**Heavy-lift 18-inch FPV quadcopter**

**Who and why**
- University labs and small aerial-work firms order it from our catalogue to carry instruments and supplies. They fly it by its own camera and repair it themselves.

**Targets**
- Payload: 12 kg, slung under the belly on the 25 mm webbing that customers already use; packages up to 90 mm deep.
- Hover with full payload: at least 10 minutes.
- Full thrust: at least 1.6 times the loaded weight.
- Mass ready to fly, without payload: 10 kg at most.
- With propellers turning, it stays within a 1.2 x 1.2 m launch table.
- It lands flat at 1 m/s with full payload, without damage.
- Camera view: adjustable by hand from level to at least 35° up.
- A 100 N tug on the battery connector must not reach the electronics.
- Battery change without tools and with the payload in place; propeller change in the field with hand tools.

**Must fit**
- 18-inch (457 mm) propellers.
- 12-cell, 44.4 V batteries, for which customers have chargers.
- A 19 mm wide FPV camera; flight controller and video transmitter on 30.5 x 30.5 mm M3 holes; video antenna with an SMA thread.
- Ground sets for 915 MHz control and 5.8 GHz video.

**Environment**
- Outdoors in dry weather, from dusty ground and wet grass.

**Volume and cost**
- 1,000 a year.
- Works cost of 2,000 euros or less, battery included.

**Our works**
- We are a metal and plastics shop with an electronics bench.
- We cannot make or cut carbon laminate sheet.
- Assembly is by hand, with simple jigs.

## Design

## What 12 kg asks of four rotors

I allow 8.7 kg for the aircraft, so it takes off at 20.7 kg, or 203 N. Each rotor then hovers at 51 N. I set full thrust at 96 N a rotor: 4 x 96 / 203 = 1.9.

Landing is the harder case for the frame. Pilots misjudge the last half metre, so I size for 1.3 m/s instead of 1. Each leg takes 20.7 x 1.3² / 2 / 4 = 4.4 J. If leg and foot give about 7 mm, each passes on some 1,200 N. That is 4 x 1,200 / 203 = 24 g on payload and battery.

## Where rotors, battery and legs go

| Choice | Alternative | Why it loses |
|---|---|---|
| Motors 630 mm apart across, 500 lengthwise | 500 mm square | The battery is at propeller height: its rear corner would be 206 mm from a rotor's axis, inside the 228.5 mm blade |
| Battery on the roof | Battery under the belly | It takes the payload's place, and a change means unslinging the payload |
| Fixed arms | Folding arms | The table takes the aircraft as it stands, and each hinge would carry the arm's full bending moment |
| Legs under the arm roots | Legs under the motors | 1,200 N at 281 mm from the root puts about 760 MPa into the arm |

The discs sweep 1,087 x 957 mm. The battery sits toward the rear, so the aircraft alone balances about 29 mm behind the rotors' middle. A payload slung 20 mm ahead of the middle cancels that.

## Arms, braces and plates

Each arm is a bought carbon tube, 20 x 20 x 1. At full thrust its root carries 96 N x 281 mm = 27 N m. With a section modulus of 442 mm³ that is 61 MPa. The inner end is bonded in a forked aluminium block between two plates, and the outer end over the spigot of the motor mount. Two dowels at each root locate both plates and the leg.

A carbon tube, 16 x 1, ties the front and rear motors on either side. Its ends lie under the decks of the motor mounts and share two motor screws each.

Without carbon sheet, the plates are aluminium. The bottom plate is 3 mm and the top plate 2 mm, both of 7075-T6. The 2 mm clamp plate is of 6061-T6, which is soft enough to take press nuts.

## Rotor drive

| | Needed | Given |
|---|---|---|
| Torque in a loaded hover | 1.4 N m | 1.5 N m rated |
| Torque at full thrust | 2.6 N m at 7,900 rpm | 58 A x 0.045 N m/A = 2.6 N m |

An open outrunner, 69 mm across, turns the propeller directly, so there is no reducer. Peak torque has no reserve: the speed controllers stop at 58 A. The hover keeps only 7% in hand, so the winding's temperature is to be measured over a whole battery; if it overheats, the stator must grow.

Two 8 x 19 x 6 bearings carry the shaft. Thrust goes through the nut, the shaft, its end screw and a washer into the lower bearing, all in metal. A wave spring preloads the upper bearing the same way, so thrust never unloads it. Torque takes another path: three M3 screws on a 23 mm circle, at 2.6 / (3 x 0.0115) = 75 N each. Neither hand of rotation can then work the propeller nut loose.

## Power and wiring

The battery holds 22 Ah. A loaded hover draws 82 A, and four fifths of the charge lasts 0.8 x 22 / 82 x 60 = 12.9 minutes. Full throttle draws up to 232 A, for seconds only, behind a 175 A slow fuse.

Each speed controller lies on its arm in the propeller's wash, in a swelling of the wires' braided sleeve. That cools it and keeps the three motor leads short. The power wires run along the top of the arm and enter the bay under a moulded cap. The main leads are tied to a saddle on the tail mount, so a tug should stop there and not at the distribution board.

The joined battery plug lies about 19 mm outside a propeller disc, and on its leads alone it could swing into the blades. So a rib of the tail mount runs out under it to a seat, and a cable tie holds the aircraft's half of the plug down there. That half stays tied in a battery change: one hand steadies it, and the other draws off the pack's half.

## Touching down

Each leg is a hollow nylon strut that splays outward into a rubber foot. The payload bears on two rubber pads 105 mm above the floor. With 7 mm of give, 98 mm remain on landing, less the thickness and stretch of the webbing. Strut and foot have drains for wet grass.

## How each family is made

| Pieces | Material | Process | What it asks of the shape |
|---|---|---|---|
| Bottom, top plate; clamp plate | 7075-T6; 6061-T6 | Routed, anodised | Inside corners that a 4 mm cutter can follow |
| Arms, braces | Carbon tube | Bought cut to length | Plain ends |
| Motor mounts | A380 | Die-cast, seat milled | Open below, drafted, thin walls |
| Root blocks | 6061-T6 | Milled | Fork cut from above |
| Brace ends | 6061-T6 | Turned, then milled | Fits inside 16 mm bar |
| Motor base; bell cap | 6061-T6; 7075-T6 | Turned, then milled | Round, with milled vents |
| Flux ring | S355 | Turned from tube | Plain ring |
| Shaft | Stainless 420 | Turned, hardened, ground | Grinding reliefs |
| Propellers, legs, corner caps, nose and tail mounts | PA6-GF30 | Injection moulded | Draft; steel sleeves under screws in caps, legs and nose |
| Feet | EPDM | Moulded | Parting line at the waist |
| Battery and payload pads | EPDM | Die-cut | Flat |
| Battery guards | Phenolic laminate | Routed | Flat, with a shallow step along two edges |
| Boards | FR4 | Etched and reflowed | |

The cost aim settles the motor mount. Milling 4,000 deep, thin-walled cups a year from solid would turn most of the metal into chips; a casting needs only its seat milled and its holes drilled. For the same reason, one mount serves all four corners, and one brace end, turned over, serves both hands. Stators, bearings, speed controllers, camera, radio and battery are bought.

## Assembly and field service

1. Build and balance the motors; bond arms and braces on jigs.
2. Set the arms on the bottom plate, lay on the clamp plate, and bolt on legs and standoffs corner by corner.
3. Screw on motors and braces, then lay the wiring and fit the caps.
4. Fit boards, transmitter, tail mount, top plate and nose with its camera.
5. Fit propellers and battery last; join the plug and tie the aircraft's half to its seat.

A propeller comes off with one nut and three screws. The battery is held by two straps and one plug. A leg comes off with four screws; a broken arm is changed together with its root block and motor mount, once roof and clamp plate are off.

## Check against the brief

| Target | Verdict |
|---|---|
| 12 kg payload | To be tested; thrust and landing are sized for it |
| Package 90 mm deep | Met standing, with 105 mm; to be tested in a landing, where legs and webbing give |
| Hover 10 min | To be tested; 12.9 calculated |
| Thrust 1.6 x weight | To be tested; 1.9 calculated |
| 10 kg at most | To be tested on the scales; first estimated at 7.8 kg, 8.7 allowed for with aluminium plates |
| 1.2 x 1.2 m | Met: 1,087 x 957 mm |
| Landing at 1 m/s | To be tested, once the bottom plate is thicker |
| Camera to 35° | Tilt met: 0 to 40°. The view is to be tested: at 35° the hood's tip lies about 44° above the lens's axis, so a wide lens sees it; if ours does, the hood must be cut back |
| 100 N tug | To be tested, once the rib under the plug is wider |
| Battery and propeller changes | Met: two hook-and-loop straps and a plug, all above the payload; a 13 mm spanner and a 2.5 mm key |
| Interfaces | Met: 457 mm propellers, 12 cells at 44.4 V, 19 mm camera, M3 on 30.5 x 30.5 mm, SMA, 915 MHz and 5.8 GHz |
| Dust and wet grass | To be tested, after coating the open boards and shielding the bearings; the model has neither yet |
| 2,000 euros | Not costed; cast mounts, moulded propellers, bought tube and shared pieces serve it. Battery and other bought parts are still to be priced |

**Weak spots still open**
- At 1.3 m/s the bottom plate may see up to 480 MPa at the front inner root bolts; 7075 yields at 503. That leaves under 5% on a guessed give, so the plate must be thicker than 3 mm, and then needs a drop test.
- The root bolts' heads stand 0.2 mm lower than the payload pads. A payload wider than about 70 mm at its top touches them and needs packing, until the pads are made thicker.
- At full speed the blades pass at 7,900 / 60 x 3 = 395 Hz. The braces' own frequency is still to be measured; if the two meet, the braces need a stiffer tube.
- One motor pulling alone loads the frame unevenly, so the first frame is proof-loaded at its motor mounts.
- A tug on the battery plug pulls on its seat first. Along the plug, 100 N bends the rib under it at 100 N x 34 mm / 57 mm³ = 60 MPa, and the tail mount twists besides. Across the plug, 100 N twists the rib at 100 N x 34 mm / 31 mm³ = 110 MPa in shear, which can break it, so the rib must be widened before release. If the seat breaks, the saddle must still hold, so the tug is tested in both directions, with the plug's tie on and with it cut. A broken seat leaves the plug free to reach the blades, so the tail mount is then replaced before the next flight.

**Also to be mended before release**

The model still lacks the fuses for the motor branches.
- The four motor branches have no fuses of their own, and a fault in one can burn its wires while the 175 A fuse still holds. Each needs a fuse at the distribution board; its rating has to be worked out, so that it carries 58 A at full throttle and opens before the wires overheat. So has its breaking capacity: judged by its sag at full throttle, a full pack could drive about 3,000 A into a short circuit.


design.py (build123d, millimetres) builds the pieces and their assembly, and ends with product, the parts list, where each made piece names the folder of its shop programs. Its other words: bodies: what moves as one, the first standing still; joins: how the copies of a body hold; joints: a tree, each at 0 in the pose drawn; holds_by: the pair that keeps a setting, or hand, or load; stops: copies that meet at the end of a range; cables: drawn only; order: each copy with the way it comes from, and how far; show: about six seconds of the product at work; in_place: wound, tied or threaded where it sits; carries: the load of its use; yearly: how many are made in a year; spec: the ratings, loads, sizes and flows of such a product; drives: what moves each axis; tools: tool points with their payload; balances: it walks, flies, swims or balances. Part 1 of 3:

FILE: design.py
"""18-inch FPV quadcopter: a braced X frame of tubes between routed plates, four outrunners, a 12-cell pack on top. The nose points to +Y."""
import functools
import math

from build123d import *


# ---- Rotor layout
MOTOR_X, MOTOR_Y = 315, 250
ARM_L = math.hypot(MOTOR_X, MOTOR_Y)
ARM_ANGLE = math.degrees(math.atan2(MOTOR_Y, MOTOR_X))
# name, side (+ right), end (+ front), hand (+ anticlockwise from above), angle of the first blade
ROTORS = [("front left", -1, 1, -1, 10), ("front right", 1, 1, 1, 37), ("rear right", 1, -1, -1, 108), ("rear left", -1, -1, 1, 90)]

# ---- Heights
BELLY_Z = 111
BOTTOM_T, CLAMP_T, TOP_T = 3, 2, 2  # sheet thicknesses
ARM_W, ARM_WALL, ARM_R = 20, 1, 1.5  # square tube
ARM_PAD_T = 5  # from a motor's seat down to the heads of its screws
BAY_H = 35  # electronics bay
ARM_Z = BELLY_Z + BOTTOM_T
MOTOR_Z = ARM_Z + ARM_W
ARM_PAD_Z = MOTOR_Z - ARM_PAD_T
DECK_Z = MOTOR_Z + CLAMP_T
TOP_Z = DECK_Z + BAY_H
ROOF_Z = TOP_Z + TOP_T

# ---- Holes
M2_CLEAR, M3_CLEAR, M4_CLEAR = 2.4, 3.2, 4.2
M3_CLINCH, M4_CLINCH = 4.2, 5.4  # shanks of the press nuts
DOWEL_D, DOWEL_L, DOWEL_PRESS, DOWEL_SLIP = 3, 28, 2.98, 3.05  # ISO 2338, and its reamed holes in root blocks and plates
LIMITER_D, LIMITER_L, LIMITER_PRESS = 6, 4, 0.05  # steel sleeves take a screw's preload through a moulding
STACK = 30.5  # standard 30.5 x 30.5 pattern of flight controllers and video transmitters

# ---- Arms and braces; u runs along an arm from the middle of the aircraft, v across it
ARM_FROM, BOND_LINE = 63, 0.1  # the tube's inner end, and the epoxy between it and its fittings
BOLT_INNER, BOLT_OUTER, BOLT_V = 64, 108, 16  # root bolts
DOWEL_U, DOWEL_V = 92, 14  # through both plates and into the leg, which fits one way only
ROOT_FROM, ROOT_TO, ROOT_CHEEK, ROOT_BOSS, DOWEL_BOSS, ROOT_R, ROOT_TAP = 57, 121, 2.5, 8.4, 7, 3.1, ARM_W / 2  # the block between the plates
MOTOR_PATTERN = 30  # four M4 on 30 x 30
ARM_PAD_D, CUP_DRAFT, CUP_WALL, CUP_DECK, CUP_RIM, CUP_PLAY = 72, 3, 1.6, 3, 1.2, 0.3  # a motor mount is a cup, open below; a low rim centres the motor
CUP_H = ARM_W - ARM_WALL - BOND_LINE
CUP_BOSS, CUP_R, KEEL_U = 10, 0.8, -19  # screw bosses, inside corners, and the end of the two keels
PAD_BORE, PAD_VENT = 14, (10.5, 32)  # room for the shaft's end screw, and air for the stator
NECK_L, SPIGOT_L, SPIGOT_DRAFT = 38, 30, 1.2  # from the motor's axis to the tube's end
ARM_TO = round(ARM_L - NECK_L)
LUG_AT, LUG_ANGLE, LUG_D, LUG_T = 41, 27, 10, 4  # an ear on either side of the arm, for a guard or a lamp
BRACE_D, BRACE_WALL = 16, 1
TONGUE_T, TONGUE_WEB, TONGUE_BOSS, TONGUE_ROOT, TONGUE_R, TONGUE_BLEND = 8, 5, 9, 9, 1, 3.5  # a brace's end lies under the motor pad
BRACE_COLLAR, BRACE_SPIGOT, BRACE_BORE, BRACE_PLAY = (ARM_PAD_D / 2 + 1.5, 2), 16, 11.5, 0.1  # its collar's place and length; its hollow spigot is bonded in the tube
BRACE_Z = ARM_PAD_Z - TONGUE_T / 2
BRACE_L = 2 * (MOTOR_Y - sum(BRACE_COLLAR))

# ---- Plates
BODY_HALF, NOSE_HALF, TAIL_Y = 49, 29, -193
LOBE_U, LOBE_V, LOBE_R = 116, 22.5, 8
WAIST = [(101, 18), (74, -13), (94, -36)]
SHOULDER_Y, HIP_Y = 98, -90  # where the front and rear lobes meet the body
CHIN_Y, BROW_Y, DECK_FRONT_Y = 124, 122, 72
FORK_HALF, FORK_Y = 13.2, 107  # the top plate is forked for the camera's cheeks
PLATE_R, WINDOW_R = 5, 4
NOSE_POST, TAIL_POST, MID_POST = (23, 116), (42, -186), (42, -120)
BOTTOM_WINDOWS = [(0, 107, 26, 18), (0, -9, 58, 98), (0, -116, 64, 32), (-58, -1, 22, 34), (58, -1, 22, 34), (-34, -155, 18, 38), (34, -155, 18, 38)]  # x, y, width, length
ROOT_DRAIN = (26, 14)  # a window under each arm root
PAYLOAD_Y = 20  # so far forward, the payload's centre of mass balances the pack
PAYLOAD_STRAP_Y, PAYLOAD_SLOT = (78, -80), (38, 5, 28)  # two stations for 25 mm webbing: x, width, length
PAYLOAD_PAD = (56, 28, 6)
CLAMP_WINDOWS = [(0, 1, 76, 40), (0, -60, 56, 40)]
LOBE_WINDOW = [(72, 17), (96, 37), (95, 20), (81, 5)]
TOP_WINDOWS = [(0, 42, 52, 52), (0, -22, 52, 60), (0, -91, 52, 62), (0, -146, 48, 32)]
PAD_WINDOWS = TOP_WINDOWS[:3]
STRAP_NOTCH = 3
POST_FLATS, POST_THREAD = 7, 12  # M4 hexagon standoffs

# ---- Motor
MOTOR_D = 69
BASE_D, BASE_T, BASE_SPOKE, BASE_VENT = 68, 6, 8, (14.5, 32)
WIRE_NOTCH = (14, 21)
BEARING_BORE, BEARING_D, BEARING_W = 8, 19, 6  # 698
BEARING_Z, BEARING_LANDS, BALL_D = (2, 24), (11.5, 12.1), 3.2
BEARING_SHOULDER_D = 16.5
WAVE_H = 1.5  # the preload spring as fitted; 3 when free
TUBE_TOP = BEARING_Z[1] + BEARING_W
STATOR_D, STATOR_H, STATOR_BORE, STATOR_Z, SLOTS = 62, 15, 24, 12, 24
STATOR_SHOULDER_D, YOKE_D, TOOTH_W, COIL_END = 26.5, 44, 3, 3.5
POLES, MAGNET_T, MAGNET_ARC, GLUE_LINE = 28, 1.7, 10, 0.02
RING_BORE, RING_Z = 66, 10.5
SPIGOT_H, SPIGOT_WALL = 3, 1.2
RING_TOP = STATOR_Z + STATOR_H + SPIGOT_H  # the magnets stop against the cap's spigot
RING_H = RING_TOP - RING_Z
CAP_CEILING, CAP_TOP, RIM_TOP, SEAT_Z, SEAT_D, CAP_BEVEL = 31.5, 35, 36.5, 40.5, 29, 1
RIM_BORE = 64.5
CAP_SPOKES, CAP_SPOKE, CAP_VENT = 6, 6, (17, 31.5)
VENT_R = 2.5
BALANCE_R, BALANCE_TURN = 26.5, 60
STATOR_PRESS, RING_PRESS, SHAFT_PRESS = 0.06, 0.09, 0.03  # interference on the diameter; the bare flux ring is warmed to go on
STATOR_LAND, STATOR_PLAY = 6, 0.06  # the stator grips only this land, 6 under the upper bearing, whose seat keeps 0.015 of play; above it the tube is a pilot
BEARING_SEAT, BEARING_SLIDE = BEARING_D - 0.01, BEARING_D + 0.02  # the lower outer ring is pressed in, the upper one slides on the spring
LEAD_IN = 0.3
SHAFT_FOOT, SHAFT_TIP, SHAFT_THREAD_Z, SHAFT_TAP = BEARING_Z[0] + 0.5, 63, 48.5, 10  # the shaft ends short, so that its screw clamps the inner rings
COLLAR_D, CAP_BORE, RELIEF = 11, 9, (1, 0.2)
END_WASHER_T = 1.5

# ---- Supply and limits
PACK_VOLTS, FULL_VOLTS = 44.4, 50.4
MOTOR_PEAK_A, TOP_RPM = 58, 7900  # each speed controller is set to this current limit, and the flight controller to this speed limit
VIDEO_VOLTS, VIDEO_WATTS = 24, 16.2  # the transmitter at 3 W and 20% efficiency, and the camera

# ---- Propeller, 18 x 8 in, three blades
PROP_R, BLADES = 228.5, 3
PROP_PITCH = 203  # takes the motor's peak current at the speed limit
HUB_D, HUB_LOBE, HUB_H, HUB_WALL, HUB_FLOOR, HUB_BOSS_D, HUB_BORE = 36, 1, 10, 3.4, 5.5, 16, 8.1  # a ring that swells by HUB_LOBE toward each blade
HUB_CROWN = [(0, 0.8), (2.5, 0.2), (5, 0), (7.5, 0.3), (10, 1.5)]  # height, and how far the ring is drawn in there
HUB_ROUND = 0.8
ROOT_BLEND = 2  # each blade pulls 1,500 N at full throttle: it thickens toward the hub and is blended into it
CONING = 1.2  # the blades rise so far that their pull cancels the bending by their thrust, at every speed
DRIVE_R, DRAFT = 11.5, 1.5  # a screw at each blade's root carries the torque, so that neither hand of rotation works on the nut
# radius, chord, thickness, greatest blade angle
BLADE = [(10, 22, 6, 9), (20, 20, 5.8, 13), (29, 22, 5.1, 25), (42, 31, 4.4, 35), (62, 41, 3.8, 33), (86, 44, 3.3, 31), (112, 42, 2.9, 31),
         (138, 38, 2.5, 31), (164, 33, 2.1, 31), (188, 27, 1.8, 31), (210, 21, 1.5, 31), (232, 14, 1.3, 31)]
LEADING_LAND, TRAILING_LAND, CAMBER, TIP_R = 1.1, 0.8, 0.03, 10  # edges as thick as a mould fills

# ---- Corner caps, and the wires on the arms
# The steps of a cap: from and to along the arm, width, height, radius in plan and at the top edge
CORNER_FOOT, CORNER_COLLAR, CORNER_DOME = (86, 115, 44, LIMITER_L, 8, 1.2), (92, 116, 23.5, 11, 4, 4), (78, 103, 35, 17, 11, 6)
CORNER_WALL, CORNER_DRAFT, TUNNEL_W, TUNNEL_H = 2, 4, 19, 8.5
SLEEVE_FROM, SLEEVE_TO, SLEEVE_W, SLEEVE_H, SLEEVE_WALL = 117, 363, 16, 5.4, 0.5
CUFF_L, CUFF_W, CUFF_H = 28, 27, 11
SWELL_W, SWELL_H = 25, 11
TAPE_U, TAPE_W, TAPE_T = (236, 354), 16, 0.4

# ---- Speed controllers: one on each arm, in the swelling of its sleeve and in the propeller's wash
ESC_U, ESC_L, ESC_W, ESC_H = 309, 48, 22, SWELL_H - 2 * SLEEVE_WALL
ESC_BOARD, ESC_SINK, ESC_PADS = (2, 4), (14, 5), 6  # underside and top of its board; width and height of its heat sink; length of the solder pads at either end
ESC_Z = MOTOR_Z + SLEEVE_WALL
ESC_TOP = ESC_Z + ESC_BOARD[1]
FEED_V, PHASE_V, PHASE_U = 4.3, 3.7, -25  # the wires' places across the arm, and where the phases enter the winding
CAN_D, CAN_L, CAN_LEG, CAN_WIRE = 10, 25, 6, 0.6
CAN_U, CAN_Z = ESC_U - ESC_L / 2 + 3, ESC_Z + CAN_D / 2

# ---- Legs
LEG_U, LEG_SPLAY, LEG_WALL, LEG_FLOOR, LEG_R, LEG_DRAIN = 100, 25, 2.2, 3, 7, 3
FLANGE_T, FLANGE_MARGIN, FLANGE_BLEND = LIMITER_L, 6.5, 1
FOOT_U, FOOT_D, FOOT_H, FOOT_SOLE, FOOT_ROUND, FOOT_TOP = 138, 32, 18, 11, 4, 27
# The strut at its flange, at the top of the foot and at its end in the foot: height, from and to along the arm, width
STRUT = [(BELLY_Z - FLANGE_T, 68, 112, 23), (FOOT_H, 127, 149, 19), (FOOT_SOLE, 132, 148.5, 18.5)]
LEG_TAN = math.tan(math.radians(LEG_SPLAY))

# ---- Pack and straps
PACK_FRONT, PACK_L, PACK_W = 76, 246, 126
PACK_H = 84
PACK_SHOULDER, PACK_TAIL = (17, 14), [(40, 0), (20, 10), (0, 42)]  # bevels: in from the side or rear, down from the top
PACK_CORNER, FOLD_T = (15, 13), 0.6  # the wrap is drawn in at the front corners, and folded over itself at the rear
FOLDS = [[(-48, 18), (-13, 18), (-11, 2), (-33, 6)], [(-46, 14), (-30, 14), (-17, -16), (-36, -16)], [(48, 0), (55, -16), (38, -16)]]  # across and up the rear slope, from its middle
BLISTER_X, BLISTER = -24, (36, 14, 7)  # a swelling in the wrap: width, height, and how far it stands out
PAD_T, PAD_W, PAD_Y, GUARD_T = 3, 72, (76, -130), 0.8
GUARD_BORDER = (6, 0.2)  # width and depth of the step along either edge, where the straps turn down
PACK_Z = ROOF_Z + PAD_T + GUARD_T
GUARD_W, GUARD_L = PACK_W - 2 * PACK_SHOULDER[0], PACK_L - PACK_TAIL[0][0]
STRAP_Y, STRAP_W, STRAP_T, TAB_L = (-11, -89), 25, 1.5, 60
SIDE_GUARD, SIDE_GUARD_Y = (1.5, 36, 26), -143
BOOT_X, BOOT_D, BOOT_L, BOOT_DIP, BOOT_YAW = (3, 18), 11, 14, 35, 22
COLLARS, COLLAR_H = ((-1, 23), (18, 18)), 8  # round the boots: x and diameter
PILOT_LAMP_X, PILOT_LAMP = 14, (8, 4)
MAIN_PLUG, MAIN_PLUG_YAW = (-26, -232, 181), 224  # the back of the pack's plug, and the way that it points
PLUG_W, PLUG_H, PLUG_BEVEL, PLUG_WALL, PLUG_PITCH = 27, 13, 3, 1.3, 13  # QS8 class: two 8 mm contacts
PLUG_L, PLUG_NOSE, MATED_L, PLUG_BOOT = 21, 12, 44, (11, 21, 11)
HOOD_L, HOOD_DROP, HOOD_LEAD = 12, 21, 14.5

# ---- Boards and radio
PDB_Y, PDB_W, PDB_L, PDB_T, PDB_LIFT = -10, 158, 52, 2, 6
PDB_HOLES = [(-64, 0), (64, 0), (-26, -20), (26, -20)]
PDB_INLET, LEAD_HOLE, XT60_HOLE = [(-9, -12), (9, -12)], 6, 4.5  # minus, plus
PDB_SOCKET = (0, 21)
XT60_X, XT60_Y, XT60_PITCH = 72, 17, 7.2
XT60_TURN = {1: 90, -1: 270}  # right and left: plus lies ahead on the right and astern on the left, so that it meets the same pad of every speed controller
PDB_Z = DECK_Z + PDB_LIFT
FC_Y, FC_W, FC_L, FC_T, FC_HOLE, FC_LIFT, GROMMET_LIP = 48, 62, 46, 1.6, 4, 2, 2
FC_Z = DECK_Z + FC_LIFT + GROMMET_LIP
# JST GH sockets on the flight controller, no two with the same number of pins: x, y, turn, pins. Unturned, a socket has pin 1 at -X
FC_SOCKETS = {"Power": (0, -19, 180, 8), "Left motor": (-27, 8, 90, 6), "Video": (-27, -9, 90, 5),
              "Right motor": (27, 8, 270, 7), "Receiver": (27, -9, 270, 4), "Camera": (-6, 19, 0, 3)}
GH_H, GH_PLUG_H, GH_PITCH = 4.2, 7, 1.25
PLUG_GRIP = 0.04
VTX_Y, VTX_W, VTX_H = -156, 37, 14
RX_AT, RX_SIZE = (36, -150), (13, 22, 4)

# ---- Nose and tail mounts
MOUNT_WALL, MOUNT_PLAY = 3, 0.3
ORING_BORE, ORING_CORD, ORING_FITTED = 8, 1.5, 1.2
MOUNT_H = TOP_Z - ARM_Z - ORING_FITTED  # an O-ring under the top plate holds each sleeve down
CAMERA_W, CAMERA_Y, CAMERA_Z, CAMERA_TILT, CAMERA_RANGE = 19, 122, 147, 15, 40  # standard 19 mm camera
CAMERA_LOCK = 6  # from the pivot down to the screw that runs in the cheek's slot
CHEEK_Y, CHEEK_Z, CHEEK_DRAFT = ((108, 131), (116, 130)), 136, 0.5  # a cheek's length at top and bottom, and its lower edge
NOSE_PLAN, NOSE_CROWN = [(9, 139), (30, 104), (30, 82)], [(6.5, 136), (25, 103), (25, 82.5)]  # the hood's right half, at its rim and at its top
NOSE_H, NOSE_WALL, NOSE_R, NOSE_EDGE, NOSE_EAR, NOSE_WELL, NOSE_WINDOW = 8, 2, 4, 2.2, 13, 9.4, (127.5, 12, 8)  # the window: y, width, length
BAR_Y, BAR_HALF, BAR_W, BAR_Z, BAR_H = -222, 24, 8, 148, 4
TAIL_Z = BAR_Z + BAR_H  # the flat top of the tail mount
TAIL_RIB, TAIL_STRUT, TAIL_DRAFT, POST_DRAFT = (4, 10), (30, 17), 1, 0.7  # width and depth of its ribs; x of a strut at the posts and at the bar
PLUG_RIB, PLUG_WEB, PLUG_SEAT, PLUG_TIE = (-13, 20), (12, 35), (30, 45), 40  # what carries the main plug's hood, and its tie: places along the plug, from the back of the pack's half
SMA_EAR, SMA_DROP, SMA_RISE, SMA_D, SMA_HOLE, SMA_PITCH = (14, 18), 11, 35, 6.35, 6.5, 0.706  # SMA, 1/4-36
DIPOLE_SPAN, DIPOLE_SWEEP, DIPOLE_HUB, TIE_X, TIE_W = 166, 5, (30, 8, 6), 11, 2.5
MAIN_D, FEED_D, PHASE_D, PAIR_D, TRIPLE_D, COAX_D = 8.5, 4, 3.5, 1.6, 1.8, 1.8  # 6, 12 and 14 AWG silicone wire, twisted wires, coax
SADDLE_L, SADDLE_TIE, LEAD_TIE_W = 12, 6, 3.6  # the main leads are tied down on it, so that a pull on the plug spares the board
WHIP_L, WHIP_D, WHIP_BEND, WHIP_BEND_R = 68, 5.6, 12, 40

ON_FLOOR = (Align.CENTER, Align.CENTER, Align.MIN)
HANGING = (Align.CENTER, Align.CENTER, Align.MAX)


def on_arm(u, v, side=1, end=1):
    """The plan position of a point of an arm; v counts toward the waist."""
    c, s = math.cos(math.radians(ARM_ANGLE)), math.sin(math.radians(ARM_ANGLE))
    return side * (u * c + v * s), end * (u * s - v * c)


def both_sides(points):
    return [(side * x, y) for x, y in points for side in (-1, 1)]


def on_all_arms(u, v):
    return [on_arm(u, v, side, end) for _, side, end, _, _ in ROTORS]


def square(pitch, y=0):
    return [(i * pitch / 2, y + j * pitch / 2) for i in (-1, 1) for j in (-1, 1)]


ARMS = [Rot(0, 0, math.degrees(math.atan2(end * MOTOR_Y, side * MOTOR_X))) for _, side, end, _, _ in ROTORS]
SHORT_POSTS = on_all_arms(BOLT_INNER, -BOLT_V)
ROOT_NUTS = on_all_arms(BOLT_INNER, BOLT_V)
CORNER_BOLTS = on_all_arms(BOLT_OUTER, BOLT_V) + on_all_arms(BOLT_OUTER, -BOLT_V)
LONG_POSTS = both_sides([NOSE_POST, MID_POST, TAIL_POST])
PDB_SCREWS = [(x, PDB_Y + y) for x, y in PDB_HOLES]
XT60_PLACES = [(side * XT60_X, end * XT60_Y) for _, side, end, _, _ in ROTORS]
LOBES = [on_arm(LOBE_U, -LOBE_V), on_arm(LOBE_U, LOBE_V), *WAIST, on_arm(LOBE_U, LOBE_V, 1, -1), on_arm(LOBE_U, -LOBE_V, 1, -1)]
ROOT_HOLES = [(u, v) for u in (BOLT_INNER, BOLT_OUTER) for v in (-BOLT_V, BOLT_V)]
DOWELS = [(DOWEL_U, v) for v in (-DOWEL_V, DOWEL_V)]
DOWEL_PLACES = [on_arm(u, -side * end * v, side, end) for _, side, end, _, _ in ROTORS for u, v in DOWELS]


def symmetric(right_half, radius):
    """An outline from its right half, front to rear, with rounded corners."""
    with BuildSketch() as outline:
        Polygon(*[(-x, y) for x, y in right_half], *right_half[::-1], align=None)
        fillet(outline.vertices(), radius)
    return outline.sketch


def windows(rows):
    with BuildSketch() as cut:
        for x, y, width, length in rows:
            with Locations((x, y)):
                RectangleRounded(width, length, WINDOW_R)
    return cut.sketch


def half_section(points):
    """A closed (radius, z) profile, to be revolved about Z."""
    with BuildSketch(Plane.XZ) as profile:
        with BuildLine():
            Polyline(*points, close=True)
        make_face()
    return profile.sketch


def vents(radii, count, spoke, turn, corner=VENT_R):
    """The openings between the spokes of a wheel; the first spoke lies at the angle turn."""
    with BuildSketch() as cut:
        Circle(radii[1])
        Circle(radii[0], mode=Mode.SUBTRACT)
        with PolarLocations(radii[1], count, turn):
            Rectangle(2 * radii[1], spoke, mode=Mode.SUBTRACT)
        fillet(cut.vertices(), corner)
    return cut.sketch


# ================================================================ Frame
def make_arm():
    """Square tube along +X from its inner end, bonded between the cheeks of its root block and over the spigot of its motor mount."""
    with BuildPart() as arm:
        with BuildSketch(Plane.YZ):
            RectangleRounded(ARM_W, ARM_W, ARM_R)
            RectangleRounded(ARM_W - 2 * ARM_WALL, ARM_W - 2 * ARM_WALL, ARM_R - ARM_WALL, mode=Mode.SUBTRACT)
        extrude(amount=ARM_TO - ARM_FROM)
    return arm.part


def make_root_block():
    """A fork as high as the tube, between bottom plate and clamp plate. The inner bolts pass through it; the outer screws go into it from both sides."""
    slot = ARM_W / 2 + BOND_LINE
    with BuildPart() as block:
        with BuildSketch() as plan:
            with Locations((ROOT_FROM, 0)):
                RectangleRounded(ROOT_TO - ROOT_FROM, 2 * (slot + ROOT_CHEEK), 2, align=(Align.MIN, Align.CENTER))
            for places, boss in ((ROOT_HOLES, ROOT_BOSS), (DOWELS, DOWEL_BOSS)):
                with Locations(*places):
                    Circle(boss / 2)
            fillet([c for c in plan.vertices() if abs(abs(c.Y) - slot - ROOT_CHEEK) < 0.01 and BOLT_INNER < c.X < ROOT_TO - 3], ROOT_R)
            Polygon((ROOT_FROM, slot - 2), (ROOT_FROM, 2 - slot), (BOLT_INNER - ROOT_BOSS / 2, -BOLT_V), (BOLT_INNER, -BOLT_V), (BOLT_INNER, BOLT_V), (BOLT_INNER - ROOT_BOSS / 2, BOLT_V), align=None)
            with Locations((ARM_FROM, 0)):  # the tube stops on the land between two reliefs
                Rectangle(ROOT_TO, 2 * slot, align=(Align.MIN, Align.CENTER), mode=Mode.SUBTRACT)
                with GridLocations(0, 2 * (slot - ROOT_R), 1, 2):
                    Circle(ROOT_R, mode=Mode.SUBTRACT)
        extrude(amount=ARM_W)
        for places, d in ((ROOT_HOLES[:2], M4_CLEAR), (ROOT_HOLES[2:], 4), (DOWELS, DOWEL_PRESS)):
            with Locations(*places):
                Cylinder(d / 2, ARM_W, align=ON_FLOOR, mode=Mode.SUBTRACT)
    return block.part


def slope(angle):
    return math.tan(math.radians(angle))


def drafted(plan, z, height, draft, edge=0):
    """A plan at that level, raised with draft, and its top edge rounded."""
    with BuildPart(mode=Mode.PRIVATE) as lump:
        extrude(Pos(0, 0, z) * plan, height, dir=(0, 0, 1), taper=draft)
        if edge:
            fillet(lump.faces().sort_by(Axis.Z)[-1].edges(), edge)
    return lump.part


def pad(u_from, u_to, width, radius):
    """A rounded rectangle on the X axis."""
    with BuildSketch(mode=Mode.PRIVATE) as plan:
        with Locations(((u_from + u_to) / 2, 0)):
            RectangleRounded(u_to - u_from, width, radius)
    return plan.sketch


LUGS = [(-LUG_AT * math.cos(math.radians(LUG_ANGLE)), k * LUG_AT * math.sin(math.radians(LUG_ANGLE))) for k in (-1, 1)]
SPIGOT_W = ARM_W - 2 * ARM_WALL - 4 * BOND_LINE


def mount_body():
    """The outside of a motor mount: cup, neck, spigot and ears."""
    rim, seat, neck = ARM_PAD_D / 2, (BASE_D + CUP_PLAY) / 2, ARM_TO - ARM_L
    with BuildPart() as body:
        add(drafted(pad(neck - SPIGOT_L, neck + 4, SPIGOT_W, 3), -CUP_H, CUP_H - ARM_WALL - BOND_LINE, SPIGOT_DRAFT, 1.5))
        add(drafted(pad(neck, -rim + 6, ARM_W + 1, 1.5), -CUP_H, CUP_H - BOND_LINE, SPIGOT_DRAFT, 1))
        revolve(half_section([(0, -CUP_H), (rim + CUP_H * slope(CUP_DRAFT), -CUP_H), (rim - CUP_RIM * slope(CUP_DRAFT), CUP_RIM), (seat, CUP_RIM), (seat, 0), (0, 0)]), Axis.Z)
        for side in (-1, 1):
            add(drafted(Rot(0, 0, 180 + side * LUG_ANGLE) * pad(rim - 6, LUG_AT + LUG_D / 2, LUG_D, LUG_D / 2 - 0.1), -CUP_H, LUG_T, CUP_DRAFT, 1))
    return body.part


def make_motor_mount():
    """Die-cast; its origin is the middle of the motor's seat, and its spigot points along -X. A brace passes the notch on either side, so that it serves all four corners."""
    bore, neck, under = ARM_PAD_D / 2 + CUP_H * slope(CUP_DRAFT) - CUP_WALL, ARM_TO - ARM_L, CUP_H - CUP_DECK
    with BuildPart() as mount:
        add(mount_body())
        with BuildSketch(mode=Mode.PRIVATE) as cup:
            Circle(bore)
        add(drafted(cup.sketch, -CUP_H, under, CUP_DRAFT, CUP_R), mode=Mode.SUBTRACT)
        for side in (-1, 1):  # two keels carry the spigot's walls on under the deck
            for z, end, thick in ((-CUP_DECK + 0.5, KEEL_U, 3), (2 - CUP_H, 4 - bore, CUP_WALL)):
                with BuildSketch(Plane.XY.offset(z)):
                    with Locations((-ARM_PAD_D / 2 + 1.6, side * (SPIGOT_W - 3) / 2)):
                        Rectangle(end + ARM_PAD_D / 2 - 1.6, thick, align=(Align.MIN, Align.CENTER))
            loft()
        add(drafted(pad(neck - SPIGOT_L + 2, -bore - CUP_WALL, SPIGOT_W - 2 * CUP_WALL, 2), -CUP_H, under, CUP_DRAFT, CUP_R), mode=Mode.SUBTRACT)
        with Locations(*[(x, y, -ARM_PAD_T) for x, y in square(MOTOR_PATTERN)]):
            Cone(CUP_BOSS / 2, CUP_BOSS / 2 + 0.3, ARM_PAD_T - CUP_DECK, align=ON_FLOOR)
        with BuildSketch(Plane.XY.offset(-CUP_DECK)):
            add(vents(PAD_VENT, 4, CUP_BOSS + 1, 45, 3).faces().sort_by(Axis.X)[1:])
            Circle(PAD_BORE / 2)
        extrude(amount=CUP_DECK, taper=2 * CUP_DRAFT, mode=Mode.SUBTRACT)
        for side in (-1, 1):
            notch = Rot(0, 0, side * (90 + ARM_ANGLE)) * pad(bore - 4, bore + 6, BRACE_D + 3, 1)
            add(drafted(notch, -CUP_H, CUP_H - ARM_PAD_T + 0.5, CUP_DRAFT), mode=Mode.SUBTRACT)
        for places, d in ((square(MOTOR_PATTERN), M4_CLEAR), (LUGS, M3_CLEAR)):
            with Locations(*places):
                Cylinder(d / 2, CUP_H, align=HANGING, mode=Mode.SUBTRACT)
    return mount.part


BRACE_REACH, BRACE_SKEW = MOTOR_PATTERN / math.sqrt(2), ARM_ANGLE - 45
BRACE_HOLES = [(k * BRACE_REACH * math.cos(math.radians(BRACE_SKEW)), k * BRACE_REACH * math.sin(math.radians(BRACE_SKEW))) for k in (-1, 1)]


def make_brace():
    """A plain tube along Y, bonded on its two ends."""
    with BuildPart() as brace:
        with BuildSketch(Plane.XZ):
            Circle(BRACE_D / 2)
            Circle(BRACE_D / 2 - BRACE_WALL, mode=Mode.SUBTRACT)
        extrude(amount=BRACE_L / 2, both=True)
    return brace.part


def tongue_outline():
    """Wider than the bar from the spigot to the inner screw, then tapered to a web that runs out to the boss of the outer screw."""
    wide, far, slope = BRACE_D / 2 + 0.5, sum(BRACE_COLLAR) + BRACE_SPIGOT + 1, math.tan(math.radians(BRACE_SKEW))
    (x0, y0), (x1, _) = BRACE_HOLES
    half = [(x0, y0, TONGUE_WEB / 2), (TONGUE_ROOT, TONGUE_ROOT * slope, TONGUE_WEB / 2), (x1, 0, wide), (far, 0, wide)]
    with BuildSketch() as plan:
        Polygon(*[(x, y - w) for x, y, w in half], *[(x, y + w) for x, y, w in half[::-1]], align=None)
        with Locations((x0, y0)):
            Circle(TONGUE_BOSS / 2)
        fillet([c for c in plan.vertices() if x0 < c.X < x1 - 1], TONGUE_BLEND)
    return plan.sketch


def make_brace_end():
    """Shares two of a motor's screws. Its origin is on the motor's axis and its spigot points along +X; turned over, it serves the other hand."""
    (collar, length), rim, spigot, c = BRACE_COLLAR, BRACE_D / 2, (BRACE_D - 2 * BRACE_WALL - BRACE_PLAY) / 2, LEAD_IN
    seat, tip = collar + length, collar + length + BRACE_SPIGOT
    with BuildPart() as end:
        with BuildSketch():
            Polygon((-collar, 0), (seat, 0), (seat, BRACE_BORE / 2), (tip, BRACE_BORE / 2), (tip, spigot - c), (tip - c, spigot), (seat, spigot), (seat, rim), (-collar, rim), align=None)
        revolve(axis=Axis.X)
        with BuildSketch(Plane.XZ):
            with GridLocations(0, TONGUE_T + BRACE_D, 1, 2):
                RectangleRounded(2 * collar, BRACE_D, TONGUE_R)
        extrude(amount=BRACE_D, both=True, mode=Mode.SUBTRACT)
        extrude(tongue_outline(), BRACE_D, both=True, mode=Mode.INTERSECT)
        with Locations(*BRACE_HOLES):
            Cylinder(M4_CLEAR / 2, BRACE_D, mode=Mode.SUBTRACT)
    return end.part


def make_bottom_plate():
    x, width, length = PAYLOAD_SLOT
    with BuildPart() as plate:
        extrude(symmetric([(NOSE_HALF, CHIN_Y), (NOSE_HALF, SHOULDER_Y + 8), (BODY_HALF, SHOULDER_Y), *LOBES, (BODY_HALF, HIP_Y), (BODY_HALF, TAIL_Y)], LOBE_R), BOTTOM_T)
        extrude(windows(BOTTOM_WINDOWS), BOTTOM_T, mode=Mode.SUBTRACT)
        with BuildSketch():
            with Locations(*both_sides([(x, y) for y in PAYLOAD_STRAP_Y])):
                SlotOverall(length, width, rotation=90)
            with Locations(*SHORT_POSTS, *ROOT_NUTS, *CORNER_BOLTS, *LONG_POSTS):
                Circle(M4_CLEAR / 2)
            with Locations(*DOWEL_PLACES):
                Circle(DOWEL_SLIP / 2)
            with Locations(*square(STACK, VTX_Y)):
                Circle(M3_CLEAR / 2)
            with Locations(*[arm * Pos((BOLT_INNER + BOLT_OUTER) / 2, 0) for arm in ARMS]):
                RectangleRounded(*ROOT_DRAIN, WINDOW_R)
        extrude(amount=BOTTOM_T, mode=Mode.SUBTRACT)
    return plate.part


def make_payload_pad():
    with BuildPart() as pad:
        with BuildSketch():
            RectangleRounded(*PAYLOAD_PAD[:2], PLATE_R)
        extrude(amount=PAYLOAD_PAD[2])
    return pad.part


def make_clamp_plate():
    """Of 6061, which is soft enough to flow round the shanks of the press nuts."""
    with BuildPart() as plate:
        extrude(symmetric([(NOSE_HALF, DECK_FRONT_Y), (BODY_HALF + 8, SHOULDER_Y - 4), *LOBES, (BODY_HALF, HIP_Y)], LOBE_R), CLAMP_T)
        extrude(windows(CLAMP_WINDOWS), CLAMP_T, mode=Mode.SUBTRACT)
        with BuildSketch() as lobe:
            Polygon(*LOBE_WINDOW[::-1], align=None)
            fillet(lobe.vertices(), VENT_R)
            mirror(about=Plane.YZ)
        extrude(amount=CLAMP_T, both=True, mode=Mode.SUBTRACT)
        with BuildSketch():
            with Locations(*SHORT_POSTS, *CORNER_BOLTS):
                Circle(M4_CLEAR / 2)
            with Locations(*ROOT_NUTS):
                Circle(M4_CLINCH / 2)
            with Locations(*PDB_SCREWS, *square(STACK, FC_Y)):
                Circle(M3_CLINCH / 2)
            with Locations(*DOWEL_PLACES):
                Circle(DOWEL_SLIP / 2)
        extrude(amount=CLAMP_T, mode=Mode.SUBTRACT)
    return plate.part


def make_top_plate():
    edge = [(FORK_HALF, FORK_Y), (FORK_HALF, BROW_Y), (NOSE_HALF, BROW_Y), (NOSE_HALF, PACK_FRONT + 14), (BODY_HALF, PACK_FRONT - 8)]
    for y in STRAP_Y:
        half, floor = STRAP_W / 2 + 2, BODY_HALF - STRAP_NOTCH
        edge += [(BODY_HALF, y + half + 6), (floor, y + half), (floor, y - half), (BODY_HALF, y - half - 6)]
    with BuildPart() as plate:
        extrude(symmetric([*edge, (BODY_HALF, TAIL_Y)], PLATE_R), TOP_T)
        extrude(windows(TOP_WINDOWS), TOP_T, mode=Mode.SUBTRACT)
        with Locations(*[(x, y, TOP_T) for x, y in SHORT_POSTS + LONG_POSTS]):
            Hole(M4_CLEAR / 2)
    return plate.part


def corner_step(step, wall=0):
    """One step of a corner cap, or the room inside it."""
    u_from, u_to, width, height, radius, edge = step
    return drafted(pad(u_from + wall - BOLT_OUTER, u_to - wall - BOLT_OUTER, width - 2 * wall, radius - wall), 0, height - wall, CORNER_DRAFT, max(edge - wall - 1, 1))


def corner_body():
    with BuildPart() as body:
        for step in (CORNER_DOME, CORNER_COLLAR, CORNER_FOOT):
            add(corner_step(step))
    return body.part


def make_corner_cap():
    """A moulded shell over the wires that go out along an arm: a dome that steps down to a collar, on a foot under two screws. Its origin lies between them."""
    with BuildPart() as cap:
        add(corner_body())
        add(corner_step(CORNER_DOME, CORNER_WALL), mode=Mode.SUBTRACT)
        add(drafted(pad(-LOBE_U / 2, LOBE_U / 2, TUNNEL_W, 6), 0, TUNNEL_H, CORNER_DRAFT, 2), mode=Mode.SUBTRACT)
        with GridLocations(0, 2 * BOLT_V, 1, 2):
            Cylinder((LIMITER_D - LIMITER_PRESS) / 2, LIMITER_L, align=ON_FLOOR, mode=Mode.SUBTRACT)
    return cap.part


# ================================================================ Legs
def level_plane(height=0):
    """A level plane that far above the origin of a piece whose Z runs up the leg."""
    return Plane(Rot(0, LEG_SPLAY, 0) * Pos(0, 0, height))


LEG_HOLES, LEG_DOWELS = ([(u - LEG_U, v) for u, v in holes] for holes in (ROOT_HOLES, DOWELS))


def strut_row(z):
    """The section of the strut at that height, between or beyond its rows."""
    a, b = STRUT[:2] if z > STRUT[1][0] else STRUT[1:]
    return tuple(p + (q - p) * (z - a[0]) / (b[0] - a[0]) for p, q in zip(a, b))


def strut(heights, wall=0):
    """The strut between those heights, or the room inside it; its origin lies on the belly, and its Z runs up the leg."""
    with BuildPart(mode=Mode.PRIVATE) as body:
        for z, u_from, u_to, width in map(strut_row, heights):
            with BuildSketch(level_plane(z - BELLY_Z)):
                add(pad(u_from + 1.15 * wall - LEG_U, u_to - 1.1 * wall - LEG_U, width - 2 * wall, LEG_R - wall))
        loft(ruled=True)
    return body.part


def leg_room():
    """The hollow of a leg, and the drain at its lower end."""
    floor = FOOT_SOLE + LEG_FLOOR
    with BuildPart() as room:
        add(strut((BELLY_Z, FOOT_H, floor), LEG_WALL))
        for z, d in ((floor, LEG_DRAIN + 0.3), (FOOT_SOLE, LEG_DRAIN)):
            with BuildSketch(level_plane(z - BELLY_Z)):
                with Locations((FOOT_U + 1 - LEG_U + (floor - z) * LEG_TAN, 0)):
                    Circle(d / 2)
        loft()
    return room.part


def make_leg():
    """A hollow strut that tapers from its flange into the foot. It is drawn along the leg, the way that its mould opens."""
    with BuildPart() as leg:
        for depth in (0, FLANGE_T):
            margin, shift = FLANGE_MARGIN - depth / 30, depth * LEG_TAN - LEG_U
            with BuildSketch(level_plane(-depth)):
                add(pad(BOLT_INNER - margin + shift - FLANGE_T * LEG_TAN, BOLT_OUTER + margin + shift, 2 * (BOLT_V + margin), margin))
        loft()
        add(strut([z for z, *_ in STRUT]))
        under = leg.faces().filter_by(level_plane()).sort_by(Axis((0, 0, 0), level_plane().z_dir))[-2]
        fillet(under.inner_wires()[0].edges(), FLANGE_BLEND)
        add(leg_room(), mode=Mode.SUBTRACT)
        with Locations(level_plane()):
            with Locations(*LEG_HOLES):
                Cylinder((LIMITER_D - LIMITER_PRESS) / 2, FLANGE_T, align=HANGING, mode=Mode.SUBTRACT)
            with Locations(*LEG_DOWELS):
                Cylinder(M3_CLEAR / 2, FLANGE_T + FLANGE_BLEND, align=HANGING, mode=Mode.SUBTRACT)
    return leg.part


def foot_body():
    rim, waist = FOOT_D / 2, FOOT_SOLE - FOOT_ROUND
    with BuildPart() as body:
        with BuildSketch(Plane.XZ):
            with BuildLine():
                Polyline((FOOT_TOP / 2, FOOT_H), (0, FOOT_H), (0, 0), (rim - FOOT_ROUND, 0))
                RadiusArc((rim - FOOT_ROUND, 0), (rim, FOOT_ROUND), -FOOT_ROUND)
                Line((rim, FOOT_ROUND), (rim, waist))
                TangentArc((rim, waist), (FOOT_TOP / 2, FOOT_H), tangent=(0, 1))
            make_face()
        revolve(axis=Axis.Z)
    return body.part


def make_foot():
    """A round rubber shoe, bonded on the end of the strut; the leg drains through its sole."""
    with BuildPart() as foot:
        add(foot_body())
        add(Pos(LEG_U - FOOT_U, 0, BELLY_Z) * Rot(0, -LEG_SPLAY, 0) * strut((FOOT_H, FOOT_SOLE), -BOND_LINE), mode=Mode.SUBTRACT)
        with Locations((2, 0)):
            Cone(LEG_DRAIN / 2 + 0.5, LEG_DRAIN / 2 + 0.8, FOOT_SOLE, align=ON_FLOOR, mode=Mode.SUBTRACT)
    return foot.part


# ================================================================ Motor
def make_motor_base():
    """Two 698 bearings go in from opposite ends; the stator is pressed on the foot of the tube, clear of both seats. The phase leads come in by the notch at -X."""
    seat, slide, shoulder, tube, c = BEARING_SEAT / 2, BEARING_SLIDE / 2, BEARING_SHOULDER_D / 2, (STATOR_BORE + STATOR_PRESS) / 2, LEAD_IN
    lower, upper, land, pilot = BEARING_Z[0] + BEARING_W, BEARING_Z[1] - WAVE_H, STATOR_Z + STATOR_LAND, (STATOR_BORE - STATOR_PLAY) / 2
    with BuildPart() as base:
        revolve(half_section([
            (seat + c, 0), (BASE_D / 2, 0), (BASE_D / 2, BASE_T - 1), (BASE_D / 2 - 1, BASE_T), (STATOR_SHOULDER_D / 2, BASE_T),
            (STATOR_SHOULDER_D / 2, STATOR_Z), (tube, STATOR_Z), (tube, land), (pilot, land + c), (pilot, TUBE_TOP - 0.5), (pilot - 0.5, TUBE_TOP), (slide + c, TUBE_TOP),
            (slide, TUBE_TOP - c), (slide, upper), (shoulder, upper), (shoulder, lower), (seat, lower), (seat, c)]), Axis.Z)
        extrude(vents(BASE_VENT, 4, BASE_SPOKE, 45), BASE_T, mode=Mode.SUBTRACT)
        with Locations((-BASE_VENT[1], 0)):
            Box(*WIRE_NOTCH, BASE_T, align=ON_FLOOR, mode=Mode.SUBTRACT)
        with Locations(*square(MOTOR_PATTERN)):
            Cylinder(4 / 2, BASE_T, align=ON_FLOOR, mode=Mode.SUBTRACT)
    return base.part


def make_bell_cap():
    bore, spigot, rim, c = CAP_BORE / 2, (RING_BORE + RING_PRESS) / 2, MOTOR_D / 2, LEAD_IN
    foot, inside = RING_TOP - SPIGOT_H, RING_BORE / 2 - SPIGOT_WALL
    with BuildPart() as cap:
        revolve(half_section([
            (bore + c, CAP_CEILING), (inside, CAP_CEILING), (inside, foot), (spigot - c, foot), (spigot, foot + c), (spigot, RING_TOP),
            (rim, RING_TOP), (rim, RIM_TOP - CAP_BEVEL), (rim - CAP_BEVEL, RIM_TOP), (RIM_BORE / 2, RIM_TOP), (RIM_BORE / 2, CAP_TOP),
            (SEAT_D / 2, CAP_TOP), (SEAT_D / 2, SEAT_Z - c), (SEAT_D / 2 - c, SEAT_Z), (bore, SEAT_Z), (bore, CAP_CEILING + c)]), Axis.Z)
        extrude(vents(CAP_VENT, CAP_SPOKES, CAP_SPOKE, 0), SEAT_Z, mode=Mode.SUBTRACT)
        for radius, turn in ((DRIVE_R, 0), (BALANCE_R, BALANCE_TURN)):
            with PolarLocations(radius, BLADES, turn):
                Cylinder(3 / 2, SEAT_Z, align=ON_FLOOR, mode=Mode.SUBTRACT)
    return cap.part


def make_flux_ring():
    bore, rim, c = RING_BORE / 2, MOTOR_D / 2, LEAD_IN
    with BuildPart() as ring:
        revolve(half_section([(bore, 0), (rim, 0), (rim, RING_H), (bore + c, RING_H), (bore, RING_H - c)]), Axis.Z)
    return ring.part


def make_motor_shaft():
    """Journals for two 698 bearings, a collar, the cap's seat and an M8 stud; M4 in the lower end."""
    r, seat, collar, c = BEARING_BORE / 2, (CAP_BORE + SHAFT_PRESS) / 2, COLLAR_D / 2, LEAD_IN
    wide, deep = RELIEF
    with BuildPart() as shaft:
        revolve(half_section([
            (0, SHAFT_FOOT), (r - c, SHAFT_FOOT), (r, SHAFT_FOOT + c), (r, TUBE_TOP - wide), (r - deep, TUBE_TOP - wide), (r - deep, TUBE_TOP),
            (collar, TUBE_TOP), (collar, CAP_CEILING), (seat - deep, CAP_CEILING), (seat - deep, CAP_CEILING + wide), (seat, CAP_CEILING + wide),
            (seat, SEAT_Z - 1), (r, SEAT_Z - 0.5), (r, SHAFT_TIP - 0.8), (r - 0.8, SHAFT_TIP), (0, SHAFT_TIP)]), Axis.Z)
        with Locations((0, 0, SHAFT_FOOT)):
            Cylinder(4 / 2, SHAFT_TAP, align=ON_FLOOR, mode=Mode.SUBTRACT)
            Cylinder(3.3 / 2, SHAFT_TAP + 3, align=ON_FLOOR, mode=Mode.SUBTRACT)
    return shaft.part


def make_stator_core():
    with BuildPart() as core:
        with BuildSketch():
            Circle(STATOR_D / 2)
            Circle(STATOR_D / 2 - 1.2, mode=Mode.SUBTRACT)
            with PolarLocations(STATOR_D / 2, SLOTS, 180 / SLOTS):
                Rectangle(4, 1.8, mode=Mode.SUBTRACT)
            with PolarLocations((STATOR_D + YOKE_D) / 4 - 0.5, SLOTS):
                Rectangle((STATOR_D - YOKE_D) / 2, TOOTH_W)
            Circle(YOKE_D / 2)
            Circle(STATOR_BORE / 2, mode=Mode.SUBTRACT)
            add(vents((STATOR_BORE / 2 + 1.5, YOKE_D / 2 - 2), 6, 2, 0), mode=Mode.SUBTRACT)
        extrude(amount=STATOR_H)
    return core.part


def make_winding():
    """A coil on each tooth, joined underneath by the ring of phase links."""
    inner, outer = YOKE_D / 2 + 0.2, STATOR_D / 2 - 1.6
    with BuildPart() as coil:
        with BuildSketch(Plane.YZ.offset(inner)):
            with Locations((0, STATOR_H / 2)):
                SlotOverall(STATOR_H + 2 * COIL_END - 1, 5.4, rotation=90)
                Rectangle(TOOTH_W + 0.2, STATOR_H + 0.2, mode=Mode.SUBTRACT)
        extrude(amount=outer - inner)
    with BuildPart() as winding:
        with PolarLocations(0, SLOTS):
            add(coil.part)
        revolve(half_section([(inner + 1, -COIL_END), (inner + 5, -COIL_END), (inner + 5, 1.5 - COIL_END), (inner + 1, 1.5 - COIL_END)]), Axis.Z)
    return winding.part


def make_magnet():
    outer = RING_BORE / 2 - GLUE_LINE
    with BuildPart() as magnet:
        revolve(half_section([(outer - MAGNET_T, 0), (outer, 0), (outer, STATOR_H), (outer - MAGNET_T, STATOR_H)]), Axis.Z, MAGNET_ARC)
    return magnet.part


# ================================================================ Propellers
def blade_height(radius):
    return HUB_H / 2 + (radius - HUB_D / 2) * math.tan(math.radians(CONING))


def blade_line(row, s):
    """(y, z) of the mean line of a blade's section, from s = 0 at the leading edge to 1 at the trailing edge, and the upright thickness there."""
    radius, chord, thick, steepest = row
    angle = min(math.atan(PROP_PITCH / (2 * math.pi * radius)), math.radians(steepest))
    land = LEADING_LAND + (TRAILING_LAND - LEADING_LAND) * s
    swell = 2.6 * math.sqrt(s) * (1 - s)
    y, z = (0.5 - s) * chord * math.cos(angle), blade_height(radius) + (0.5 - s) * chord * math.sin(angle) - CAMBER * chord * (1 - 2 * s) ** 2
    return y, z, land + (thick - land) * swell


@functools.cache
def blade():
    """One anticlockwise blade along +X."""
    stations = (0, 0.04, 0.14, 0.3, 0.5, 0.75, 1)
    with BuildPart() as body:
        for row in BLADE:
            line = [blade_line(row, s) for s in stations]
            back, face = [(y, z + t / 2) for y, z, t in line], [(y, z - t / 2) for y, z, t in line]
            with BuildSketch(Plane.YZ.offset(row[0])):
                with BuildLine():
                    Spline(*back)
                    Line(back[-1], face[-1])
                    Spline(*face[::-1])
                    Line(face[0], back[0])
                make_face()
        loft()
        with BuildSketch():
            with Locations((PROP_R - TIP_R + 1, 0)):
                Rectangle(4 * TIP_R, 4 * TIP_R, align=(Align.MIN, Align.CENTER))
            with Locations((PROP_R - TIP_R, 0)):
                Circle(TIP_R, mode=Mode.SUBTRACT)
        extrude(amount=2 * HUB_H, both=True, mode=Mode.SUBTRACT)
    return body.part


def hub_outline(inset):
    """The hub's three-lobed plan, that far inside its edge."""
    turns = [math.radians(60 + 15 * k) for k in range(24)]
    radii = [HUB_D / 2 - inset + HUB_LOBE * math.cos(BLADES * turn) for turn in turns]
    with BuildSketch(mode=Mode.PRIVATE) as plan:
        with BuildLine():
            Spline(*[(r * math.cos(turn), r * math.sin(turn)) for r, turn in zip(radii, turns)], periodic=True)
        make_face()
    return plan.sketch

@functools.cache
def make_propeller_ccw():
    """The hub is a ring that flows out into the three blades; the nut's boss and the three drive screws stand in its one recess."""
    recess = HUB_H - HUB_FLOOR
    with BuildPart() as propeller:
        loft([Pos(0, 0, z) * hub_outline(inset) for z, inset in HUB_CROWN])
        with PolarLocations(0, BLADES):
            add(blade())
        fillet([e for e in propeller.edges(Select.NEW).filter_by(GeomType.BSPLINE) if math.hypot(e.center().X, e.center().Y) < HUB_D], ROOT_BLEND)
        loft([Pos(0, 0, HUB_FLOOR) * hub_outline(HUB_WALL + recess * slope(2 * DRAFT)), Pos(0, 0, HUB_H) * hub_outline(HUB_WALL)], mode=Mode.SUBTRACT)
        fillet(propeller.faces().filter_by(Plane.XY).sort_by(Axis.Z)[-1].edges(), HUB_ROUND)
        with Locations((0, 0, HUB_FLOOR)):
            Cone(HUB_BOSS_D / 2 + recess * slope(DRAFT), HUB_BOSS_D / 2, recess, align=ON_FLOOR)
        with Locations((0, 0, HUB_H)):
            Hole(HUB_BORE / 2)
            with PolarLocations(DRIVE_R, BLADES):
                Hole(M3_CLEAR / 2)
    return propeller.part


def make_propeller_cw():
    with BuildPart() as propeller:
        add(mirror(make_propeller_ccw(), Plane.XZ, mode=Mode.PRIVATE))
    return propeller.part


# ================================================================ Nose and tail
def nose_shell(wall=0):
    """The tapered hood, or the room inside it; z counts from the top plate."""
    def plan(half, z):
        outline = symmetric([(x, y - NOSE_POST[1]) for x, y in half], NOSE_R)
        return Pos(0, 0, z) * (offset(outline, -wall, mode=Mode.PRIVATE) if wall else outline)

    with BuildPart(mode=Mode.PRIVATE) as shell:
        loft([plan(NOSE_PLAN, 0), plan(NOSE_CROWN, NOSE_H)], ruled=True)
        if wall:
            split(bisect_by=Plane.XY.offset(NOSE_H - wall), keep=Keep.BOTTOM)
        fillet(shell.faces().sort_by(Axis.Z)[-1].edges(), NOSE_EDGE - wall / 2)
    return shell.part


def nose_body():
    """The outside of the hood, with an ear and a well for each of its two screws."""
    with BuildPart() as body:
        add(nose_shell())
        with Locations(*both_sides([(NOSE_POST[0], 0)])):
            Cone(NOSE_EAR / 2, NOSE_EAR / 2 - 0.3, LIMITER_L, align=ON_FLOOR)
            with Locations((0, 0, LIMITER_L)):
                Cone(NOSE_WELL / 2, NOSE_WELL / 2 + 0.5, NOSE_H, align=ON_FLOOR, mode=Mode.SUBTRACT)
    return body.part


def cheek_openings():
    """The pivot's hole and the slot of the lock screw, seen along X."""
    pivot, play = (CAMERA_Y - NOSE_POST[1], CAMERA_Z - ROOF_Z), math.degrees((M2_CLEAR - 2) / 2 / CAMERA_LOCK)
    with BuildLine(mode=Mode.PRIVATE) as lock_slot:
        CenterArc(pivot, CAMERA_LOCK, play - 90, CAMERA_RANGE - 2 * play)
    with BuildSketch(Plane.YZ, mode=Mode.PRIVATE) as openings:
        with Locations(pivot):
            Circle(M2_CLEAR / 2)
        SlotArc(lock_slot.line.edge(), M2_CLEAR)
    return openings.sketch


def make_nose_mount():
    """One tapered hood on the nose of the top plate; its two cheeks hang down through the plate's fork and hold the camera. Its origin lies between its screws."""
    window_y, width, length = NOSE_WINDOW
    with BuildPart() as room:
        add(nose_shell(NOSE_WALL))
        with Locations(*both_sides([(NOSE_POST[0], 0)])):
            Cone(NOSE_EAR / 2 - 0.2, NOSE_EAR / 2 + 0.2, NOSE_H, align=ON_FLOOR, mode=Mode.SUBTRACT)
    with BuildPart() as cheeks:
        for z, (rear, front) in zip((ROOF_Z + NOSE_H, CHEEK_Z), CHEEK_Y):
            inner = CAMERA_W / 2 + (CAMERA_Z + CAMERA_W / 2 - z) * slope(CHEEK_DRAFT)
            outer = CAMERA_W / 2 + MOUNT_WALL + (z - CAMERA_Z + CAMERA_LOCK) * slope(CHEEK_DRAFT)
            with BuildSketch(Plane.XY.offset(z - ROOF_Z)):
                with Locations((inner, rear - NOSE_POST[1])):
                    Rectangle(outer - inner, front - rear, align=(Align.MIN, Align.MIN))
        loft()
        fillet(cheeks.edges().filter_by(Axis.X).group_by(Axis.Z)[0], NOSE_R)
        mirror(about=Plane.YZ)
        extrude(cheek_openings(), NOSE_HALF, both=True, mode=Mode.SUBTRACT)
    with BuildPart() as mount:
        add(nose_body())
        add(room.part - cheeks.part, mode=Mode.SUBTRACT)
        add(split(cheeks.part, Plane.XY, Keep.BOTTOM, mode=Mode.PRIVATE))
        add(drafted(Pos(0, window_y - NOSE_POST[1]) * pad(-width / 2, width / 2, length, 1), NOSE_H - 2 * NOSE_WALL, 2 * NOSE_WALL, 2 * DRAFT), mode=Mode.SUBTRACT)
        with Locations(*both_sides([(NOSE_POST[0], 0)])):
            Cylinder((LIMITER_D - LIMITER_PRESS) / 2, LIMITER_L, align=ON_FLOOR, mode=Mode.SUBTRACT)
    return mount.part


PLUG = Location(MAIN_PLUG, MAIN_PLUG_YAW)
SMA_EDGE = Pos(0, BAR_Y - BAR_W / 2, TAIL_Z) * Rot(90 - SMA_RISE, 0, 0)  # the ear slopes down from the bar's rear edge
SMA_PLANE = Plane(SMA_EDGE * Pos(0, -SMA_DROP))
TAIL = Pos(0, TAIL_POST[1], TAIL_Z)


def make_tail_mount():
    """Its two sleeves slip over the rear standoffs; its origin lies between them, on its flat top. A bar carries the dipole, an ear the SMA jack, a saddle the main leads, a seat the main plug."""
    post_x, bar, (rib_w, rib_h) = TAIL_POST[0], BAR_Y - TAIL_POST[1], TAIL_RIB
    with BuildPart() as mount:
        with BuildSketch() as ribs:
            Rectangle(2 * post_x, rib_w)
            for side in (-1, 1):
                SlotCenterPoint((side * sum(TAIL_STRUT) / 2, bar / 2), (side * TAIL_STRUT[1], bar), rib_w - 0.4)
        extrude(amount=-rib_h, taper=TAIL_DRAFT)
        with BuildSketch():
            with Locations((0, bar)):
                RectangleRounded(2 * BAR_HALF, BAR_W, 2)
        extrude(amount=-BAR_H, taper=TAIL_DRAFT)
        with BuildSketch():
            Rectangle(2 * MAIN_D, SADDLE_L, align=(Align.CENTER, Align.MIN))
            with Locations((0, SADDLE_L)):
                Rectangle(2 * MAIN_D + 4, 3, align=(Align.CENTER, Align.MAX))
        extrude(amount=-MOUNT_WALL, taper=TAIL_DRAFT)
        web_h = MAIN_PLUG[2] - HOOD_DROP - TAIL_Z + rib_h
        for z, span, width, depth in ((TAIL_Z - MAIN_PLUG[2], PLUG_RIB, rib_w - 0.4, rib_h), (-HOOD_DROP, PLUG_WEB, rib_w, web_h), (-HOOD_DROP, PLUG_SEAT, PLUG_W, MOUNT_WALL)):
            with BuildSketch(Plane(TAIL.inverse() * PLUG * Pos(0, 0, z))):
                add(pad(*span, width, 1))
            extrude(amount=-depth, taper=TAIL_DRAFT)
        with BuildSketch(Plane(TAIL.inverse() * SMA_EDGE)) as ear:
            Rectangle(*SMA_EAR, align=(Align.CENTER, Align.MAX))
            fillet(ear.vertices().group_by(Axis.Y)[0], 4)
        extrude(amount=-MOUNT_WALL, taper=2 * TAIL_DRAFT)
        with Locations(TAIL.inverse() * SMA_PLANE.location):
            Cylinder(SMA_HOLE / 2, MOUNT_WALL, align=HANGING, mode=Mode.SUBTRACT)
        for height in (ARM_Z + MOUNT_H - TAIL_Z, ARM_Z - TAIL_Z):
            with BuildSketch():
                with Locations(*both_sides([(post_x, 0)])):
                    Circle(BODY_HALF - post_x)
            extrude(amount=height, taper=POST_DRAFT)
            for x in (-post_x, post_x):  # hexagon bores keep the standoffs from turning
                for z in (0, height):
                    with BuildSketch(Plane.XY.offset(z)):
                        with Locations((x, 0)):
                            RegularPolygon((POST_FLATS + MOUNT_PLAY) / 2 + abs(z) * slope(POST_DRAFT), 6, major_radius=False)
                loft(mode=Mode.SUBTRACT)
    return mount.part


def make_camera():
    """Its origin is the pivot; it looks along +Y."""
    with BuildPart() as camera:
        with Locations((0, -2, 0)):
            Box(CAMERA_W, 14, CAMERA_W)
        fillet(camera.edges().filter_by(Axis.Y), 2)
        with BuildSketch():
            with BuildLine():
                Polyline((0, 5), (6, 5), (6, 10), (7, 10), (7, 16), (5.5, 16), (5.5, 15.5))
                ThreePointArc((5.5, 15.5), (3, 16.6), (0, 17))
                Line((0, 17), (0, 5))
            make_face()
        revolve(axis=Axis.Y)
        for side in (-1, 1):
            with Locations(Plane.YZ.offset(side * CAMERA_W / 2)):
                with Locations((0, 0), (0, -CAMERA_LOCK)):
                    Cylinder(2 / 2, 2 * 6, mode=Mode.SUBTRACT)
    return camera.part


def make_dipole():
    with BuildPart() as dipole:
        Box(*DIPOLE_HUB, align=ON_FLOOR)
        for side in (-1, 1):
            way = (side * math.cos(math.radians(DIPOLE_SWEEP)), math.sin(math.radians(DIPOLE_SWEEP)), 0)
            root, length = DIPOLE_HUB[0] / 2 - 2, (DIPOLE_SPAN - DIPOLE_HUB[0]) / 2 + 2
            with Locations(Plane((side * root, 0, DIPOLE_HUB[2] / 2), z_dir=way)):
                Cylinder(2.2, length - 4, align=ON_FLOOR)
                with Locations((0, 0, length - 3)):
                    Sphere(3)
                    Cone(2.3, 2.95, 14, align=HANGING)
    return dipole.part


def make_whip():
    """A 5.8 GHz antenna on a bendable stem, with its SMA coupling nut at the origin."""
    with BuildPart() as whip:
        with BuildLine(Plane.XZ) as stem:
            bend = JernArc((0, 10), (0, 1), WHIP_BEND_R, WHIP_BEND)
            Line(bend @ 1, bend @ 1 + (bend % 1) * WHIP_L)
        with BuildSketch(Plane.XY.offset(10)):
            Circle(WHIP_D / 2)
        sweep(path=stem.line)
        with BuildSketch():
            RegularPolygon(8 / 2, 6, major_radius=False)
        extrude(amount=10)
        Cylinder(SMA_D / 2, 6.5, align=ON_FLOOR, mode=Mode.SUBTRACT)
        end = stem.line.edges().sort_by(Axis.Z)[-1]
        with Locations(Plane(end @ 1, z_dir=end % 1)):
            Cylinder(4, 15, align=ON_FLOOR)
            with Locations((0, 0, 15)):
                Sphere(5.2)
    return whip.part


def make_sma_jack():
    with BuildPart() as jack:
        with BuildSketch():
            RegularPolygon(8 / 2, 6, major_radius=False)
        extrude(amount=-2)
        Cylinder(SMA_D / 2, 11, align=ON_FLOOR)
        Cylinder(2, 8, align=HANGING)
    return jack.part


def make_cable_tie(width, height, band=TIE_W):
    """Drawn tight round a bundle of that section; its origin is under the bundle."""
    with BuildPart() as tie:
        with BuildSketch(Plane.YZ):
            with Locations((0, height / 2)):
                RectangleRounded(width + 2, height + 2, 1)
                Rectangle(width, height, mode=Mode.SUBTRACT)
        extrude(amount=band / 2, both=True)
        with Locations((0, 0, -0.5)):
            Box(band + 1.5, 4, 4, align=HANGING)
    return tie.part


# ================================================================ Pack
def pack_outline(extra=0):
    """The right half of the pack's section, from the top down."""
    return [(GUARD_W / 2, PACK_H + extra), (PACK_W / 2, PACK_H - PACK_SHOULDER[1]), (PACK_W / 2, 0)]
